Our panel builders are asking for a feed-through terminal block for 35 mm rail that joins up to four wires to one potential. They wire control cabinets on machines that shake, and nobody goes round afterwards to retighten anything. They use bare stranded wire, often without ferrules, from 0.08 to 4 mm². All they carry is a 3.5 x 0.5 mm flat screwdriver, and they want both hands free while the wire goes in. I expect to sell 2,000,000 a year, and the factory cost has to stay under 0.40 euro, so count every piece and every operation.

Cabinet space is tight: at least 150 blocks to a metre of rail, no longer than 95 mm across the rail, and no more than 32 mm above the rail's face. The rail is IEC 60715 TH 35-7.5, 35 ±0.3 mm wide with 1 mm flanges, and a block has to come off again with the same screwdriver. Ratings are 26 A, 800 V and 8 kV impulse, in V-0 plastic, with nothing live within a finger's reach from the front. To IEC 60947-1, each wire position must accept the form A gauge for 4 mm² (3.6 mm diameter, 3.1 mm across the flats) and hold a pull of 60 N on a 4 mm² wire and 40 N on 1.5 mm².

Every block must also link to both of its neighbours with our push-in jumpers, whose legs grip in a 5 x 0.7 mm slot, and take a clip-in marker tag. Jumpers, tags and the end plate for the last block in a row are sold separately, so leave them out of the cost.

# The design

**What the wire and the row ask for**

150 blocks to a metre allows a pitch of 6.67 mm. The 4 mm² gauge is 3.6 mm across, so a clamp and two walls just fit side by side. The hard loads are 60 N of wire pull, 26 A through every joint, and the screwdriver's push, which must not bend anything for good. At the other end of the range, a 0.08 mm² wire is 0.3 mm thick, so the clamp has to close completely.

**A spring, opened by the blade**

A screw clamp holds 4 mm² easily, but it loosens under vibration when strands settle. It also adds four screws and four clamp bodies to a 0.40 euro product. A push-in leaf spring is cheap, but fine bare strands buckle against it. I choose a cage spring: a loop of strip with a window that pulls the wire against a copper tongue. It follows the strands as they settle.

**Four clamps in line**

Two clamps abreast need 9.8 mm for the springs alone, at 4.9 mm each. A second level adds at least one wire pocket, 9.4 mm, to a height of 28.8 mm, and 38 mm is over the limit. So all four stand in line across the rail, two at each end and 13.8 mm apart. The jumper shaft and marker seat sit in the 38.6 mm between the inner two. The body is 86 mm long and 6 mm wide.

**The force stays in the metal**

Polyamide creeps, so it must not carry the contact force. The spring's flat leg lies on the back of the tongue and the window's edge presses on the front, which closes the force loop in metal. The tongue's tip bulges 0.3 mm toward the wire, so the wire kinks under a ridge. The tip then hooks back over the spring, which keeps the spring from sliding off.

The spring is hard 301 stainless strip, 0.35 mm thick. I estimate 6 N when shut and 28 N on a 4 mm² wire, both still to be tested. The arm swings 32 degrees until it lies on a post in the loop, and that carries the window 3.3 mm. The post also protects the bow from a heavy hand.

**A place for the screwdriver to stay**

The tool opening has one wall slanted at 18 degrees (1.5 mm over 4.5 mm). It aims the blade behind the spring's knee, and the pocket's wall then swings the blade upright. Lower down the wall is vertical, so the blade stays there and both hands are free.

The blade's push also reaches the tongue, which is attached along its front edge only. A rib on the rear wall therefore runs down the tongue's free edge and backs it. The same rib carries one edge of the moving spring leg.

**One strip of copper**

Separate contacts riveted to a bar would add four pieces and four joints in the current path. Instead, one 0.8 mm copper blank has four side walls folded up and a tongue folded back from each. The base is 3.65 mm wide beside the clamps: 3.65 x 0.8 = 2.92 mm², or 8.9 A/mm² at 26 A. Between the outer clamps it has about 0.38 milliohm (40 mm at 2.92 mm² and 33 mm in the middle, widened to 4.08 mm²), which makes 0.26 W.

Matching the wire's 4 mm² would take 1.1 mm strip and over a third more copper, and the cost aim rules that out. Two jumper slots, one for each neighbour, would cut the section to 1.8 mm². The base widens there to 5.1 mm, which leaves (5.1 - 1.4) x 0.8 = 2.96 mm².

**A body from one mould with one slide**

The housing is flame-retardant polyamide 6, V0, injection moulded. The mould opens across the 6 mm width, so pockets, foot and marker seat are plain profiles with 0.5 degree of draft. One slide from the top forms the wire entries, tool openings and jumper shaft. The bar's slot is 0.9 mm high at the open face and draft closes it to about 0.81 mm at the rear wall. Crush ribs then grip the bar 0.2 mm tight.

A groove 2.4 mm deep inside the outer rim lengthens the surface path from live metal to the rail. A matching groove in the closed side leaves a 1.2 mm web, so the wall stays even.

**Holding the rail**

A separate steel foot would be one more piece to stamp and fit. I mould the latch into the body instead: a rigid hook on one side, and on the other a nose on a beam with two thin legs. On a 35 mm rail the nose sits 0.7 mm under the flange and frees it after 1.0 mm of travel from its moulded position. A rib 1.3 mm behind the inner leg stops it. A hook at the beam's outer end takes the screwdriver.

**Making and putting together**

The bar comes from a progressive die, in half-hard strip tinned before stamping. That saves plating two million loose bars and leaves the cut edges bare. The springs are punched flat and looped on a multi-slide, with all bends across the grain. Nothing is bought in finished.

The moulded housings are first conditioned in moist air. Each spring is squeezed open and passed over its tongue. The bar with its four springs is then pushed sideways into the housing, past chamfers, each loop over its post. Each clamp is opened once to its post, which sets the bow. In a row, the next block's closed wall covers the open side.

**Check against the brief**

- **Space:** met. The pitch is 6 mm, or 166 blocks to a metre against 150; length is 86 mm of 95 and height above the rail 28.8 mm of 32. A locating key stands out 1.5 mm and enters the next block or the end plate.
- **Rail:** the 1.2 mm gap takes the 1 mm flanges. Snapping on and release are to be tested: a 35.3 mm rail needs 1.3 mm of travel at the nose, close to the estimated 1.45 mm at which the rib stops it. I estimate 3.8% strain in the inner leg on a 35 mm rail and 4.9% at 35.3 mm, which only moisture-conditioned polyamide stands, so the housings are conditioned before assembly, at the cost of an operation. A warm cabinet dries them out again, so the inner leg must become longer or slimmer, with the rib set further back. A block can go on the wrong way round, and if two open sides met, their live bars would be 0.2 mm apart. The locating key therefore reaches 7.1 mm above the rail. At 6.2 mm it would slip under the other block's lower rim, which starts at 6.5 mm; at 7.1 mm it strikes that rim over 0.6 mm and keeps the pair 1.5 mm apart. The end plate needs the same taller socket. The gap shows the mistake but doesn't make it safe: 1.7 mm between the bars is far too little for 8 kV, so the fitting instructions must say that a block with such a gap has to be turned round before power goes on. The rail is symmetrical, so the foot can't refuse a turned block. The hazard stays open until a cover closes the open side; the model has none.
- **Gauge:** to be tested. The tongue leans a little under the blade, which leaves about 3.1 mm of the 3.3 mm, so there is no margin over the gauge's 3.1 mm. The window must be longer and the post let the arm swing further.
- **Wire pull:** to be tested. The grip on 4 mm² tightens to an estimated 40 N under pull, so the two faces need friction coefficients that add up to 60/40 = 1.5. Only the ridge and the biting edge can give that; if they don't, the spring must press harder. On 1.5 mm² the grip starts at an estimated 18 N, and 40/18 = 2.2 is out of reach unless the pull tightens it; by how much has to be worked out. The fold at the side wall's foot may also take a set, so its bending stress needs a sum too.
- **Small wires and vibration:** to be tested. Both depend on the spring's temper and on that first opening.
- **26 A:** to be tested for temperature rise. The neck under each ridge is the tightest place, at 2.9 x 0.8 = 2.3 mm².
- **800 V and 8 kV:** not met with a jumper in; the rest is to be tested. The bar lies 10 mm above the rail, but a jumper's leg reaches into a well whose floor is only 3.4 mm above it. For 8 kV the usual clearance is 8 mm, and the joint between blocks is open there, so the path from leg to rail must be lengthened before release. The jumper's drawing has to show how far the leg reaches below the bar. If it is less than 2 mm, the well's floor can rise to 8 mm; a longer leg needs a joint that overlaps beneath it. The model doesn't have this longer path yet. At pollution degree 3, 800 V also needs at least 10 mm along the surface, still to be measured from bar to rail. The rear wall is 0.8 mm, and 0.7 mm beside the wire entries, whose countersinks notch its top edge.
- **V-0:** not shown yet. The grade's data sheet must give V-0 at walls of 0.7 mm and less.
- **Finger safety:** met from the front. The widest opening over live metal is 10 mm, against a 12 mm test finger.
- **Hands free:** to be tested. The upright wall gives the blade a seat, but its hold has to be proved.
- **Jumpers and tag:** both slots and the seat are there; the grip and the clip are to be tested.
- **0.40 euro:** not costed; material, tools and every operation, conditioning included, have yet to be priced. It is served by six pieces without a screw, contacts folded from the bar, thin copper, a moulded latch and a single slide.

design.py (build123d, millimetres) builds the pieces and their assembly, and ends with product, the parts list, where each made piece names the folder of its shop programs. Its other words: bodies: what moves as one, the first standing still; joins: how the copies of a body hold; joints: a tree, each at 0 in the pose drawn; flexible: thin and springy; stops: copies that meet at the end of a range; order: each copy with the way it comes from, and how far; show: about six seconds of the product at work; flexes: a piece that bends as the hinge; yearly: how many are made in a year; spec: the ratings, loads, sizes and flows of such a product.

FILE: design.py
"""Four-conductor spring-cage terminal block, 4 mm2, 26 A, for a 35 mm rail."""
from math import radians, tan

from build123d import *

# The block lies on its closed side: x along it, y up from the rail's face, z across its width.
# Outlines are lists of corners, (x, y) or (x, y, radius).

# Housing
LENGTH, HEIGHT, WIDTH = 86, 28.8, 6
END, MID = LENGTH / 2, WIDTH / 2
DRAFT = 0.5
TAPER = tan(radians(DRAFT))
REAR = 0.8  # closed wall
RIM = 0.7
UNDERSIDE, SHOULDER, TOP_END, FOOT = 6.5, 20.9, 39.2, -4.3
GROOVE_DEPTH, GROOVE_STEP, MARK_DEPTH = 2.4, 0.3, 0.1
OVERCUT = 0.1  # by which features run into or past a face
INNER_RIM_X, INNER_RIM_Y, LEDGE_X, LEDGE_Y, GROOVE_TOP = 39.3, 8.9, 40.9, 15.8, 21.2
PEG_HOLES = [(39.4, 22.5, 2.7, 2.3), (12.3, 12.8, 1.8, 2.3)]  # x, y, width, height
PEG_R, PEG_DEPTH = 0.8, 4

# Foot for the top-hat rail IEC 60715 TH 35-7.5: 35 +-0.3 wide, flanges 1 thick
RAIL_W, RAIL_T, RAIL_PLAY, RAIL_X = 35, 1, 0.2, 6.3
LATCH_PRELOAD = 0.3  # the rail holds the latch so far open, which takes up the play
LATCH_X, HOOK_X, LIP = RAIL_X - RAIL_W / 2 + LATCH_PRELOAD, RAIL_X + RAIL_W / 2, -RAIL_T - RAIL_PLAY
NOSE, HOOK_REACH, HOOK_LEAD, HOOK_BACK, HOOK_BEVEL = 0.7, 1.6, 0.3, 26, 0.4
LEG_X, BEAM_TOP = -40, FOOT + RIM
PIP_X, PIP_R = (-33.6, -20), 0.55
V_RIB_X, V_RIB_H, V_RIB_FLOOR = -14.2, 3.6, 1.2
KEY_H, KEY_PLAY = 1.5, 0.2

# Current bar
BAR_T, BAR_R, BAR_Y, BAR_FRONT = 0.8, 0.65, 10, 5.9
FOLD, CORNER = BAR_R + BAR_T, BAR_T / 2
BASE_EDGE = BAR_FRONT - FOLD
WIDE_X = (15.4, 17.3)  # where the base widens to the front
TONGUE_X = (-33.1, -19.3)  # the tongues' backs; the other pair mirrors them
WALL_W, WALL_TOP = 5.1, 18.5
BAR_END = WALL_W - TONGUE_X[0]
TONGUE_TOP = 19
TONGUE_FOOT = 11.8  # the relief under it is large enough for a punch
# the tip bulges 0.3 toward the wire: the spring kinks the wire under this ridge; then it hooks back over the spring
TIP_PATH = [0.1, (BAR_R, 15), 0.8, (BAR_R, -65), 0.9]
TIP_W, TIP_RELIEF = 3.5, 0.65  # the tip fills the spring's window, and is slit free of the tongue's fold
JUMPER_SLOT, JUMPER_PITCH, JUMPER_Z = (5, 0.7), 2, (REAR + BAR_FRONT) / 2  # a slot for a jumper to each neighbour

# Cage spring, x from its tongue's back
SPRING_T = 0.35
SPRING_W, SPRING_Z = 4.9, 3.3  # one edge rides on the bar's side wall, the other on the housing's runner
BOW_R, BOW_Y = 1.8, 13.3
TAB_FOOT, TAB_TOP = 19.3, 20.7  # the contact leg's end, as narrow as the tip
WINDOW_W, WINDOW_END = 3.7, 3.9  # opens 3.3, for gauge A4 of IEC 60947-1 (3.6 x 3.1, 4 mm2 flexible)
CLAMP_EDGE = -1  # the window's outer edge presses on the ridge's flank
# contact leg, bow, reverse bend, arm, knee, the shoulder down which a blade slides, clamping leg
SPRING_PATH = [TAB_FOOT - BOW_Y, (BOW_R, 165), 0.5, (4, -22), 2, (1.4, 90), 0.4, (2.5, 20), 0.4, (16, 27), 0.4]
# the real bow is formed further open than drawn: its first opening sets part of that, and the rest then presses
# with 6 N on the tongue, 18 N on a 1.5 mm2 wire and 28 N on 4 mm2; a pull on the wire draws the clamp tighter
PRESET, PRELOAD = 12, 8
OPENING = 32  # degrees about the bow's centre until the arm lies on the post
PIVOT = (BOW_R + SPRING_T, BOW_Y)

# Clamp pocket, x from its tongue's back
POST_X, POST_Y, POST_TOP = 2.2, (13.5, 17.7), 5.7
POST_R, POST_WAIST, POST_LEAD = 1.5, 1.7, 0.5
POCKET_END, POCKET_SIDE = -WALL_W - 0.3, 6.9
KNEE_ROOM = ((7.7, 17.5), (POCKET_SIDE, 17))  # outer and inner clamp
BLADE_SEAT = (5.3, 13.2)  # below it the wall is upright: there the blade stays, and holds the clamp open
SLOT_MOUTH = BAR_T + 0.1  # its draft closes the slot onto the bar
SLOT_Y = BAR_Y + (BAR_T - SLOT_MOUTH) / 2
SLOT_LEAD, DIVIDER_LEAD = 0.3, 0.7  # chamfers that lead the bar in
HOLD_DOWN, GRIP_TOP = (1.9, 1.2), 4.2  # ledge over the base that takes a wire's pull
CRUSH_X, CRUSH_R, CRUSH = (-4.1, 6.1), 0.45, 0.1  # ribs that grip the bar 0.2 tight
ENTRY_X, ENTRY_D, MOUTH_D, MOUTH_DEPTH = -2.6, 4.6, 7, 0.9
CORE_END = 20.2  # of the wire entry and the tool opening, inside the pocket
THROAT_Y, FUNNEL = 23.2, 20  # the entry narrows at this angle to a square throat over the open window
TOOL_X, TOOL_W = 1.7, 4  # opening for a 3.5 x 0.5 blade, from there to the pocket's side
TOOL_THROAT = (3.2, 24.4)  # end of the slanted wall that aims the blade behind the knee

# Marker seat, jumper shaft and well
SEAT_X, SEAT_FLOOR = -6.6, 25.4
POCKET_LEFT, POCKET_RIGHT, POCKET_TOP, POCKET_BLEND = -11.4, 0.7, 24.7, 0.6
SHAFT_W, SHAFT_FLOOR, SHAFT_UNDER, SHAFT_MOUTH_W, SHAFT_MOUTH_Y = 8.6, 17.8, 15.9, 10, 27
SHAFT_SLOT_L, LANE_W, GUIDE_L = 6.8, 1, 1.6
FRAME_W, FRAME_Y, FRAME_MARK, PAD_H = 11.4, 16, (8.4, 16.9, 1), 0.4  # mark: spacing, y, diameter
WELL_Y, RIB_X, RIB_T = 3.4, 7, 1.4
DOME_Y, DOME_R, DOME_H = 5, 2.2, 0.7

TOOL_HOOK = [(LEG_X - RIM, -3.3, 0.6), (-42.1, -3.3, 0.6), (-42.1, -2.3, 0.4), (-41.7, -1.9, 0.2), (-42.1, -0.4, 0.4), (-END, -0.4, 0.4)]
# the nose's face leans 40 degrees from the push, so the rail's flange wedges it aside
LATCH_NOSE = [(-12.1, FOOT, 0.6), (LATCH_X + NOSE, -2, 0.6), (LATCH_X + NOSE, LIP, 0.2), (LATCH_X, LIP, 0.1), (LATCH_X, RAIL_PLAY, 1)]
SOLE = [(-9.1, 6.1, 0.6), (-6.7, 3.6, 0.3), (-9.6, 0.7, 0.4), (-9.4, 0, 0.3)]
RIGID_HOOK = [(22.6, 0), (23.1, 0.3, 0.3), (HOOK_X, 0.3, 0.3), (HOOK_X, LIP, 0.1), (HOOK_X - HOOK_REACH, LIP - HOOK_LEAD, 0.8),
              (HOOK_X - HOOK_REACH, FOOT, 0.8), (HOOK_BACK, FOOT, 0.5)]
HALF_SEAT = [(5.1, HEIGHT, 0.3), (4.9, 27.9), (5.1, 27.6), (5, 26.9), (4.4, 26.8), (2.9, 27.3, 0.2), (3.2, 26.3), (3.1, SEAT_FLOOR),
             (0.5, SEAT_FLOOR), (0.45, 26.2), (0.65, 26.6), (0.55, 27.6, 0.3)]
OUTLINE = [(-TOP_END, HEIGHT, 0.5), (-END, SHOULDER, 1), (-END, UNDERSIDE, 0.9), (LEG_X - RIM, UNDERSIDE, 0.5), *TOOL_HOOK,
           (-END, FOOT, 0.9), *LATCH_NOSE, *SOLE, *RIGID_HOOK, (HOOK_BACK, UNDERSIDE, 0.3),
           (END, UNDERSIDE, 0.9), (END, SHOULDER, 1), (TOP_END, HEIGHT, 0.5),
           *[(SEAT_X + x, *rest) for x, *rest in HALF_SEAT], *[(SEAT_X - x, *rest) for x, *rest in HALF_SEAT[::-1]]]
# the latch hangs on two legs, the inner with a neck 1 thick: the nose frees the rail after 1 of travel, and the V-rib stops it at 1.45
LATCH_WINDOW = [(LEG_X, UNDERSIDE, 0.6), (LEG_X, BEAM_TOP, 0.5), (-12.8, BEAM_TOP, 0.6), (-12.1, -2.3, 0.6), (-12.9, -1, 0.8),
                (-12.9, 0.9, 1), (-11.1, 2.9, 3), (-10, UNDERSIDE, 0.6)]
SOLE_WINDOW = [(-8.2, 0.9, 0.4), (-4, 0.9, 0.4), (-6.1, 3.1, 0.4)]
V_RIB = [(-17.9, 6.8), (-15.7, -1.2, 0.7), (V_RIB_X, -1.2, 0.7), (V_RIB_X, 6.8)]
V_RIB_HOLLOW = [(-17.1, 6.4), (V_RIB_X - RIM, -1.2, 0.2), (V_RIB_X - RIM, 6.4)]
RAMP = [(10, 0.2), (15.6, -2.4, 0.2), (15.6, 0.2)]
RAMP_MARK, RAMP_MARK_D = (14.4, -1, MID), 1
FINGER = [(20.3, 0.5), (15.7, -1.8, 0.2), (16.7, -3, 0.3), (17.5, -2.1, 1), (17.9, -1.3, 1), (20.5, 0.1)]
FINGER_ROOM = [(15.4, -0.2), (19.5, -0.2), (19.5, 0.6, 0.3), (15.4, 0.6, 0.3)]
# the key's top strikes the lower rim of a block that faces it the wrong way round
KEY = [(22.9, 7.1, 0.2), (23.9, 4.9), (23.9, 4.1, 0.3), (25.8, 3.7, 0.4), (25.8, 7.1, 0.4)]
KEY_SOCKET = [(22, 3.5), (28, 3.5), (28, 7.3), (22, 7.3)]  # takes the next block's key
GROOVE_END = [(END - RIM, UNDERSIDE + RIM, 0.7), (END - RIM, GROOVE_TOP, 0.65), (LEDGE_X, GROOVE_TOP, 0.65), (LEDGE_X, LEDGE_Y, 0.2),
              (INNER_RIM_X, LEDGE_Y, 0.2), (INNER_RIM_X, INNER_RIM_Y, 0.2)]
GROOVE = [(-9.2, UNDERSIDE + RIM, 0.8), (-2.7, RIM, 0.8), (14.4, RIM), (15, 1.25), (23.7, 1.25, 0.7), (23.7, 4.8, 0.5), (22.2, 6.5, 0.4),
          (22.2, UNDERSIDE + RIM, 0.3), *GROOVE_END, (RAIL_X + 14.7, INNER_RIM_Y, 0.3), (RAIL_X + 8.3, WELL_Y - 1, 0.4),
          (RAIL_X - 8.3, WELL_Y - 1, 0.4), (RAIL_X - 14.7, INNER_RIM_Y, 0.3), *[(-x, *rest) for x, *rest in GROOVE_END[::-1]]]
GROOVE_PAD = [(-14.2, 7), (-9.4, 7), (-6.3, 3.9), (-4.6, 5.6), (-8.1, 9.1), (-14.2, 9.1)]
# room for the blade, divider, room for the tongue's tip, and the channel in which the clamping leg travels
POCKET_ROOF = [(POCKET_SIDE, 19), (POCKET_SIDE, 21), (6.1, 21), (2.4, 24.8), (2.4, 20.9), (1.8, 20.9), (1.3, 23.2), (-0.7, 22.2), (-1.3, 21),
               (-7.1, 19.8), (-7.1, 17.4), (POCKET_END, 17.6)]
# on the rear wall, level with the side wall's top: the two carry the clamping leg
RUNNER = [(-FOLD, TONGUE_TOP), (-WALL_W, WALL_TOP, CORNER), (POCKET_END - 0.3, 17.3), (-FOLD, 18)]
# the runner turns down along the tongue's free edge, and backs it against the blade's push
BACKING, BACKING_LEAD = [(-FOLD, TONGUE_FOOT), (-BAR_T, TONGUE_FOOT), (-BAR_T, TONGUE_TOP)], 0.2
EMPTY_POCKET = [(-10.4, 10.5), (1.4, 10.5), (1.4, SHAFT_UNDER), (0.3, SHAFT_UNDER), (POCKET_RIGHT, 17), (POCKET_RIGHT, POCKET_TOP),
                (POCKET_LEFT, POCKET_TOP, 0.8), (POCKET_LEFT, 14.3), (-10.4, 14.3, 0.7)]
JUMPER_POCKET = [(1, 10.5), (10.4, 10.5), (10.4, SHAFT_UNDER, 0.5), (2.3, SHAFT_UNDER, 0.5), (2.3, 11.8), (1, 11.8)]
JUMPER_PAD = [(2, 11.9), (4, 11.9), (4, 13.1), (8.8, 13.1), (8.8, 11.9), (10.7, 11.9), (10.7, 16.2), (2, 16.2)]
HALF_WELL = [(7.8, WELL_Y), (12.5, 8.2), (12.5, 10.3)]
WELL = [*[(RAIL_X + x, y) for x, y in HALF_WELL], *[(RAIL_X - x, y) for x, y in HALF_WELL[::-1]]]
BAR_REST = [(10.4, INNER_RIM_Y), (14.1, INNER_RIM_Y), (14.1, SLOT_Y), (10.4, SLOT_Y)]
WELL_RIB = [(3, REAR), (SLOT_Y, REAR), (SLOT_Y, 3.3), (9, 3.3), (5.2, WIDTH), (3, WIDTH)]  # y, z
EJECTORS = {1.9: [(-26, 12.7), (26, 12.7), (24.1, -2.8)],  # diameter: places
            1.5: [(-39.3, 26), (39.3, 26), (-17.6, 26), (17.6, 26), (31.4, 26)],
            1: [(-39.2, 16.5), (-10.8, 26), (-2.4, 26), (-9.5, 6.4), (-8.5, 0.8), (-0.7, 3.4), (13.3, 3.4), (-12, -0.7)]}

CLAMPS = [Pos(x, 0, SPRING_Z) for x in TONGUE_X] + [Pos(-x, 0, SPRING_Z) * Rot(0, 180, 0) for x in TONGUE_X[::-1]]


def profile(corners):
    with BuildSketch() as face:
        Polygon(*[corner[:2] for corner in corners], align=None)
        for x, y, radius in (corner for corner in corners if len(corner) == 3):
            fillet(face.vertices().sort_by_distance((x, y, 0))[0], radius)
    return face.sketch


def drafted(sketch, z0, *ends):
    """Moulded prisms, true to size at z0, that narrow toward each end."""
    prisms = []
    for z1 in ends:
        for face in sketch.faces():
            prism = Solid.extrude(Pos(0, 0, z0) * face, (0, 0, z1 - z0))
            sides = prism.faces().filter_by(Plane.XY, reverse=True)
            prisms.append(prism.draft(sides, Plane((0, 0, z0), z_dir=(0, 0, z1 - z0)), DRAFT))
    return prisms


def middle_line(start, heading, path, thickness):
    """The middle of a bent strip. The path lists straight lengths and bends (inside radius, degrees to the left)."""
    with BuildLine() as middle:
        leg = PolarLine(start, path[0], heading)
        for (radius, angle), length in zip(path[1::2], path[2::2]):
            bend = JernArc(leg @ 1, leg % 1, radius + thickness / 2, angle)
            leg = PolarLine(bend @ 1, length, direction=bend % 1)
    return middle.wire()


def pockets():
    """The room for the metal and the jumper, open to the front."""
    with BuildSketch() as room:
        for x, knee in zip(TONGUE_X, KNEE_ROOM):
            with Locations((x, 0)):
                add(profile([*POCKET_ROOF, (POCKET_END, SLOT_Y), (BLADE_SEAT[0], SLOT_Y), BLADE_SEAT, knee]))
        mirror(about=Plane.YZ)
        with Locations((0, SLOT_Y + SLOT_MOUTH / 2)):
            Rectangle(-2 * TONGUE_X[0], SLOT_MOUTH)
        for corners in (EMPTY_POCKET, JUMPER_POCKET, WELL):
            add(profile(corners))
        add(profile(BAR_REST), mode=Mode.SUBTRACT)
    with BuildPart() as hollow:
        add(drafted(room.sketch, WIDTH, REAR))
        floor = hollow.edges().group_by(Axis.Z)[0]
        fillet(floor.sort_by_distance((SEAT_X, POCKET_TOP, REAR))[0], POCKET_BLEND)
    return hollow.part


def bar_lead_in():
    """Chamfers along the mouth of the bar's slot, and larger ones on the dividers between the clamps."""
    half = SLOT_MOUTH / 2 + SLOT_LEAD
    divider = (TONGUE_X[0] + BLADE_SEAT[0] - OVERCUT, TONGUE_X[1] + POCKET_END + OVERCUT)
    with BuildPart() as lead_in:
        for (x0, x1), over in (((-BAR_END - OVERCUT, 0), half), (divider, SLOT_MOUTH / 2 + DIVIDER_LEAD)):
            with BuildSketch(Plane.YZ.offset(x0)):
                with Locations((BAR_Y + BAR_T / 2, WIDTH)):
                    Polygon((-half, 0), (0, -2 * half), (over, 0), align=None)
            extrude(amount=x1 - x0)
        mirror(about=Plane.YZ)
    return lead_in.part


def wire_entry():
    """A round, countersunk bore that four flats narrow to the spring's window."""
    top, throat = HEIGHT + OVERCUT, WINDOW_W / 2
    flat = [(throat - TAPER * (THROAT_Y - CORE_END), CORE_END), (throat, THROAT_Y), (throat + tan(radians(FUNNEL)) * (top - THROAT_Y), top)]
    with BuildPart() as entry:
        with BuildSketch(Plane.XY.offset(MID)):
            Polygon((0, CORE_END), (ENTRY_D / 2 - TAPER * (HEIGHT - CORE_END), CORE_END), (ENTRY_D / 2, HEIGHT - MOUTH_DEPTH),
                    (MOUTH_D / 2 + OVERCUT, top), (0, top), align=None)
        revolve(axis=Axis((0, 0, MID), (0, 1, 0)))
        for plane in (Plane.XY, Plane.ZY):
            with BuildSketch(Plane((0, 0, SPRING_Z), plane.x_dir, plane.z_dir)):
                Polygon(*flat, *[(-x, y) for x, y in flat[::-1]], align=None)
            extrude(amount=WIDTH, both=True, mode=Mode.INTERSECT)
    return entry.part


def tool_opening():
    """The blade goes in along the slanted wall; its tip passes the knee, and the pocket's wall swings it upright against the spring."""
    top = HEIGHT + OVERCUT
    lean = TAPER * (top - CORE_END)
    with BuildPart() as opening:
        with BuildSketch():
            Polygon((TOOL_X, top), TOOL_THROAT, (TOOL_THROAT[0] + lean, CORE_END), (POCKET_SIDE - lean, CORE_END), (POCKET_SIDE, top), align=None)
        extrude(amount=WIDTH)
        with BuildSketch(Plane.ZY):
            with Locations((MID, (top + CORE_END) / 2)):
                Trapezoid(TOOL_W, top - CORE_END, 90 - DRAFT, rotation=180)
        extrude(amount=POCKET_SIDE + OVERCUT, both=True, mode=Mode.INTERSECT)
    return opening.part


def top_openings():
    """Wire entries, tool openings and jumper shaft, all drawn toward the top."""
    top = Plane.XZ.offset(-HEIGHT - OVERCUT)
    with BuildPart() as openings:
        with Locations(*[(x, 0) for x in TONGUE_X]):
            add([Pos(ENTRY_X, 0) * wire_entry(), tool_opening()])
        mirror(about=Plane.YZ)
        for width, back, floor in ((SHAFT_MOUTH_W, -1, SHAFT_MOUTH_Y), (SHAFT_W, -1, POCKET_TOP), (SHAFT_W, REAR, SHAFT_FLOOR)):
            with BuildSketch(top):
                with Locations((RAIL_X, back)):
                    Rectangle(width, WIDTH + 1 - back, align=(Align.CENTER, Align.MIN))
            extrude(amount=HEIGHT + OVERCUT - floor, taper=DRAFT)
        # opening in the shaft's floor: two guides part it into a lane over each of the bar's slots
        with BuildSketch(Plane.XZ.offset(-SHAFT_FLOOR)):
            with Locations((RAIL_X, JUMPER_Z)):
                Rectangle(SHAFT_SLOT_L, JUMPER_PITCH + LANE_W)
                with GridLocations(SHAFT_SLOT_L - GUIDE_L, 0, 2, 1):
                    Rectangle(GUIDE_L, JUMPER_PITCH - LANE_W, mode=Mode.SUBTRACT)
        extrude(amount=SHAFT_FLOOR - SHAFT_UNDER + 2 * OVERCUT)
    return openings.part


def post():
    """The dumb-bell in a spring's loop, on which the arm stops."""
    with BuildSketch() as heads:
        with Locations(*[(0, y) for y in POST_Y]):
            Circle(POST_R)
    with BuildSketch() as waist:
        with Locations((0, sum(POST_Y) / 2)):
            Rectangle(POST_WAIST, POST_Y[1] - POST_Y[0])
    with BuildPart() as stop:
        add(drafted(heads.sketch, REAR, POST_TOP))
        chamfer(stop.edges().group_by(Axis.Z)[-1], POST_LEAD)
        add(drafted(waist.sketch, REAR, POST_TOP))
        with Locations((0, sum(POST_Y) / 2, POST_TOP)):
            Hole(POST_WAIST / 3, MARK_DEPTH)
    return stop.part


def bar_grips():
    """A ledge over the base and a runner in each wire pocket, and crush ribs on both sides of each tongue and at the bar's ends."""
    with BuildPart() as runner:
        add(drafted(profile(RUNNER + BACKING), REAR, SPRING_Z - WINDOW_W / 2))
        chamfer(runner.edges().group_by(Axis.Z)[-1].sort_by(Axis.X)[-1], BACKING_LEAD)
    with BuildPart() as rib:
        Cylinder(CRUSH_R, GRIP_TOP - REAR, align=(Align.CENTER, Align.CENTER, Align.MIN))
        chamfer(rib.edges().sort_by(Axis.Z)[-1], CRUSH_R / 2)
    with BuildSketch() as ledges:
        with Locations(*[(x + POCKET_END - OVERCUT, SLOT_Y + SLOT_MOUTH) for x in TONGUE_X]):
            Rectangle(*HOLD_DOWN, align=Align.MIN)
    with BuildPart() as grips:
        add(drafted(ledges.sketch, REAR, GRIP_TOP))
        chamfer(grips.edges().group_by(Axis.Z)[-1].group_by(Axis.Y)[0], SLOT_LEAD)
        with Locations(*[(x, 0) for x in TONGUE_X]):
            add(runner.part)
        with Locations(*[(x + rib_x, BAR_Y + BAR_T / 2, REAR) for x in TONGUE_X for rib_x in CRUSH_X]):
            with GridLocations(0, BAR_T + 2 * (CRUSH_R - CRUSH), 1, 2):
                add(rib.part)
        with Locations((-BAR_END - CRUSH_R + CRUSH, BAR_Y + BAR_T / 2, REAR)):
            add(rib.part)
        mirror(about=Plane.YZ)
    return grips.part

def make_housing():
    with BuildSketch() as side:
        add(profile(OUTLINE))
        add([profile(LATCH_WINDOW), profile(SOLE_WINDOW)], mode=Mode.SUBTRACT)
        with Locations(*[(x, BEAM_TOP) for x in PIP_X]):
            Circle(PIP_R)
    with BuildSketch() as peg_holes:
        for x, y, width, height in PEG_HOLES:
            with Locations((x, y), (-x, y)):
                RectangleRounded(width, height, PEG_R)
    with BuildPart() as housing:
        add(drafted(side.sketch, MID, 0, WIDTH))
        with BuildSketch(Plane.XZ.offset(-LIP)):
            with Locations((HOOK_X - HOOK_REACH, WIDTH)):
                RegularPolygon(HOOK_BEVEL, 4)
        extrude(amount=LIP - FOOT, mode=Mode.SUBTRACT)
        # creepage groove
        add(drafted(profile(GROOVE), WIDTH, WIDTH - GROOVE_DEPTH), mode=Mode.SUBTRACT)
        add(drafted(profile(GROOVE_PAD), WIDTH - GROOVE_DEPTH, WIDTH - GROOVE_DEPTH + GROOVE_STEP))
        # its twin in the closed side keeps the walls even
        add(drafted(profile(GROOVE), 0, GROOVE_DEPTH), mode=Mode.SUBTRACT)
        add(pockets(), mode=Mode.SUBTRACT)
        add(top_openings(), mode=Mode.SUBTRACT)
        add(bar_lead_in(), mode=Mode.SUBTRACT)
        add(drafted(peg_holes.sketch, WIDTH, WIDTH - PEG_DEPTH), mode=Mode.SUBTRACT)
        with Locations(*[(hand * (x + POST_X), 0) for x in TONGUE_X for hand in (1, -1)]):
            add(post())
        add(bar_grips())
        # jumper well: a pad above the bar, two ribs under it, and the dome over the gate
        add(drafted(profile(JUMPER_PAD), REAR, REAR + PAD_H))
        with BuildSketch(Plane.YZ.offset(RAIL_X - RIB_X), Plane.YZ.offset(RAIL_X + RIB_X)):
            add(profile(WELL_RIB))
        extrude(amount=RIB_T / 2, both=True)
        with BuildSketch(Plane.XZ.offset(-DOME_Y)):
            with BuildLine():
                Polyline((RAIL_X, REAR + DOME_H), (RAIL_X, REAR), (RAIL_X + DOME_R, REAR))
                TangentArc((RAIL_X, REAR + DOME_H), (RAIL_X + DOME_R, REAR), tangent=(1, 0))
            make_face()
        revolve(axis=Axis((RAIL_X, DOME_Y, 0), (0, 0, 1)))
        # foot: latch stop, ramp, finger, and the key that lines up the next block
        add(drafted(profile(V_RIB), MID, 0, V_RIB_H) + drafted(profile(RAMP), MID, 0))
        add(drafted(profile(V_RIB_HOLLOW), V_RIB_H, V_RIB_FLOOR) + drafted(profile(FINGER_ROOM), WIDTH, MID), mode=Mode.SUBTRACT)
        add(drafted(profile(FINGER), MID, WIDTH) + drafted(profile(KEY), WIDTH, WIDTH + KEY_H))
        add(drafted(profile(KEY_SOCKET), 0, KEY_H + KEY_PLAY), mode=Mode.SUBTRACT)
        # ejector marks, and the slightly sunk frame of the jumper shaft
        with BuildSketch(Plane.XY.offset(WIDTH)):
            for diameter, places in EJECTORS.items():
                with Locations(*places):
                    Circle(diameter / 2)
            with Locations((RAIL_X, FRAME_Y)):
                Rectangle(FRAME_W, HEIGHT, align=(Align.CENTER, Align.MIN))
        extrude(amount=-MARK_DEPTH, mode=Mode.SUBTRACT)
        spacing, y, diameter = FRAME_MARK
        with Locations((RAIL_X, y, WIDTH)), GridLocations(spacing, 0, 2, 1):
            Hole(diameter / 2, 2 * MARK_DEPTH)
        with Locations(RAMP_MARK):
            Hole(RAMP_MARK_D / 2, MARK_DEPTH)
    return housing.part


def contact():
    """A side wall folded up from the base, its tongue folded back across the width, and the tongue's tip."""
    flat = BASE_EDGE - REAR
    with BuildPart() as folded:
        with BuildSketch(Plane.YZ.offset(-WALL_W)):
            trace(middle_line((BAR_Y + BAR_T / 2, REAR), 90, [flat, (BAR_R, -90), TONGUE_TOP - BAR_Y - FOLD], BAR_T), BAR_T)
        extrude(amount=WALL_W - FOLD)
        with BuildSketch(Plane.XZ.offset(-TONGUE_TOP)):
            trace(middle_line((-BAR_T / 2, REAR), 90, [flat, (BAR_R, 90), BAR_T], BAR_T), BAR_T)
        extrude(amount=TONGUE_TOP - TONGUE_FOOT)
        with BuildSketch():
            Polygon((-WALL_W, WALL_TOP), (-FOLD, TONGUE_TOP), (-WALL_W, TONGUE_TOP), align=None)
        extrude(amount=WIDTH, mode=Mode.SUBTRACT)
        fillet(folded.edges().filter_by(Axis.Z).sort_by_distance((-WALL_W, WALL_TOP, BAR_FRONT))[0], CORNER)
        tip = middle_line((-BAR_T / 2, TONGUE_TOP), 90, TIP_PATH, BAR_T)
        back = SPRING_Z - TIP_W / 2
        for line, width in ((tip, BASE_EDGE - back), (tip.trim(TIP_RELIEF / tip.length, 1), TIP_W)):
            with BuildSketch(Plane.XY.offset(back)):
                trace(line, BAR_T)
            extrude(amount=width)
    return folded.part


def make_current_bar():
    half = [(BAR_END, REAR), (BAR_END, BASE_EDGE), (WIDE_X[1], BASE_EDGE), (WIDE_X[0], BAR_FRONT)]
    with BuildPart() as bar:
        with Locations(*[(x, 0) for x in TONGUE_X]):
            add(contact())
        mirror(about=Plane.YZ)
        with BuildSketch(Plane.XZ.offset(-BAR_Y - BAR_T)):
            Polygon(*half, *[(-x, z) for x, z in half[::-1]], align=None)
            with Locations((RAIL_X, JUMPER_Z)), GridLocations(0, JUMPER_PITCH, 1, 2):
                SlotOverall(*JUMPER_SLOT, mode=Mode.SUBTRACT)
        extrude(amount=BAR_T)
    return bar.part


def spring_line():
    return middle_line((SPRING_T / 2, TAB_FOOT), -90, SPRING_PATH, SPRING_T)


def make_cage_spring():
    with BuildPart() as spring:
        with BuildSketch():
            trace(spring_line(), SPRING_T)
        extrude(amount=SPRING_W / 2, both=True)
        with BuildSketch(Plane.XZ.offset(-TAB_FOOT)):
            with Locations(((CLAMP_EDGE + WINDOW_END) / 2, 0)):
                RectangleRounded(WINDOW_END - CLAMP_EDGE, WINDOW_W, SPRING_T / 2)
        extrude(amount=TAB_FOOT - TAB_TOP, mode=Mode.SUBTRACT)
        with Locations((SPRING_T / 2, (TAB_FOOT + TAB_TOP) / 2)):
            Box(SPRING_T, TAB_TOP - TAB_FOOT, TIP_W)
    return spring.part


if __name__ == "__main__":
    cage_spring = make_cage_spring()
    assembly = Compound(children=[
        Location() * make_housing(),  # Housing-1
        Location() * make_current_bar(),  # Current bar-1
        *[place * cage_spring for place in CLAMPS],  # Cage spring
    ])

SPRINGS = {f"clamp {n}": f"Cage spring-{n}" for n in range(1, len(CLAMPS) + 1)}
product = {
    "name": "Four-conductor spring-cage terminal block",
    "yearly": 2000000,
    "pieces": {
        "Housing": {"folder": "housing", "material": "PA6 V0", "finish": "#8f9796 plastic"},
        # half-hard strip, tinned before stamping so that its cut edges stay copper
        "Current bar": {"folder": "current_bar", "material": "copper", "finish": "tin"},
        # 1.4310 +C1900, tempered to a yield of 2000 MPa; opened to its post once on the line, which presets the bow
        "Cage spring": {"folder": "cage_spring", "material": "stainless spring steel 301", "finish": "stainless steel", "flexible": True}},
    "bodies": {"block": ["Housing-1", "Current bar-1"], **{spring: [spring] for spring in SPRINGS.values()}},
    "joins": [["Current bar-1", "Housing-1", "press"], *[[spring, "Current bar-1", "clamp"] for spring in SPRINGS.values()]],
    "joints": [{"name": clamp, "type": "hinge", "on": "block", "moves": spring, "flexes": spring, "range": [0, OPENING],
                "at": list((place * Pos(*PIVOT)).position), "axis": list(place.z_axis.direction)}
               for (clamp, spring), place in zip(SPRINGS.items(), CLAMPS)],
    # the arm lies on the post's upper head just before the window's end would meet the contact leg
    "stops": [{"joint": clamp, "at": OPENING, "between": [spring, "Housing-1"]} for clamp, spring in SPRINGS.items()],
    # each spring is squeezed open to pass its tongue's bent tip
    "order": [{"put": ["Housing-1"]},
              {"group": "contacts", "steps": [{"put": ["Current bar-1"]}, {"put": list(SPRINGS.values()), "from": [0, 1, 0], "travel": 12}]},
              {"put": ["@contacts"], "from": [0, 0, 1], "travel": 8}],
    "show": [{"move": {clamp: angle}, "seconds": 0.75} for clamp in SPRINGS for angle in (OPENING, 0)],
    # the key stands out of the 6 mm width and enters the next block; an end plate, sold apart, covers the last open side
    "spec": {"size": [LENGTH, HEIGHT - FOOT, WIDTH + KEY_H], "grams": 12,
             # pull on a 4 mm2 wire, IEC 60947-1, which ridge and spring pass on to the tongue
             "loads": [{"on": "Current bar-1", "newtons": 60, "way": [0, 1, 0], "at": [TONGUE_X[0] - BAR_T, TONGUE_TOP, SPRING_Z]}]},
}
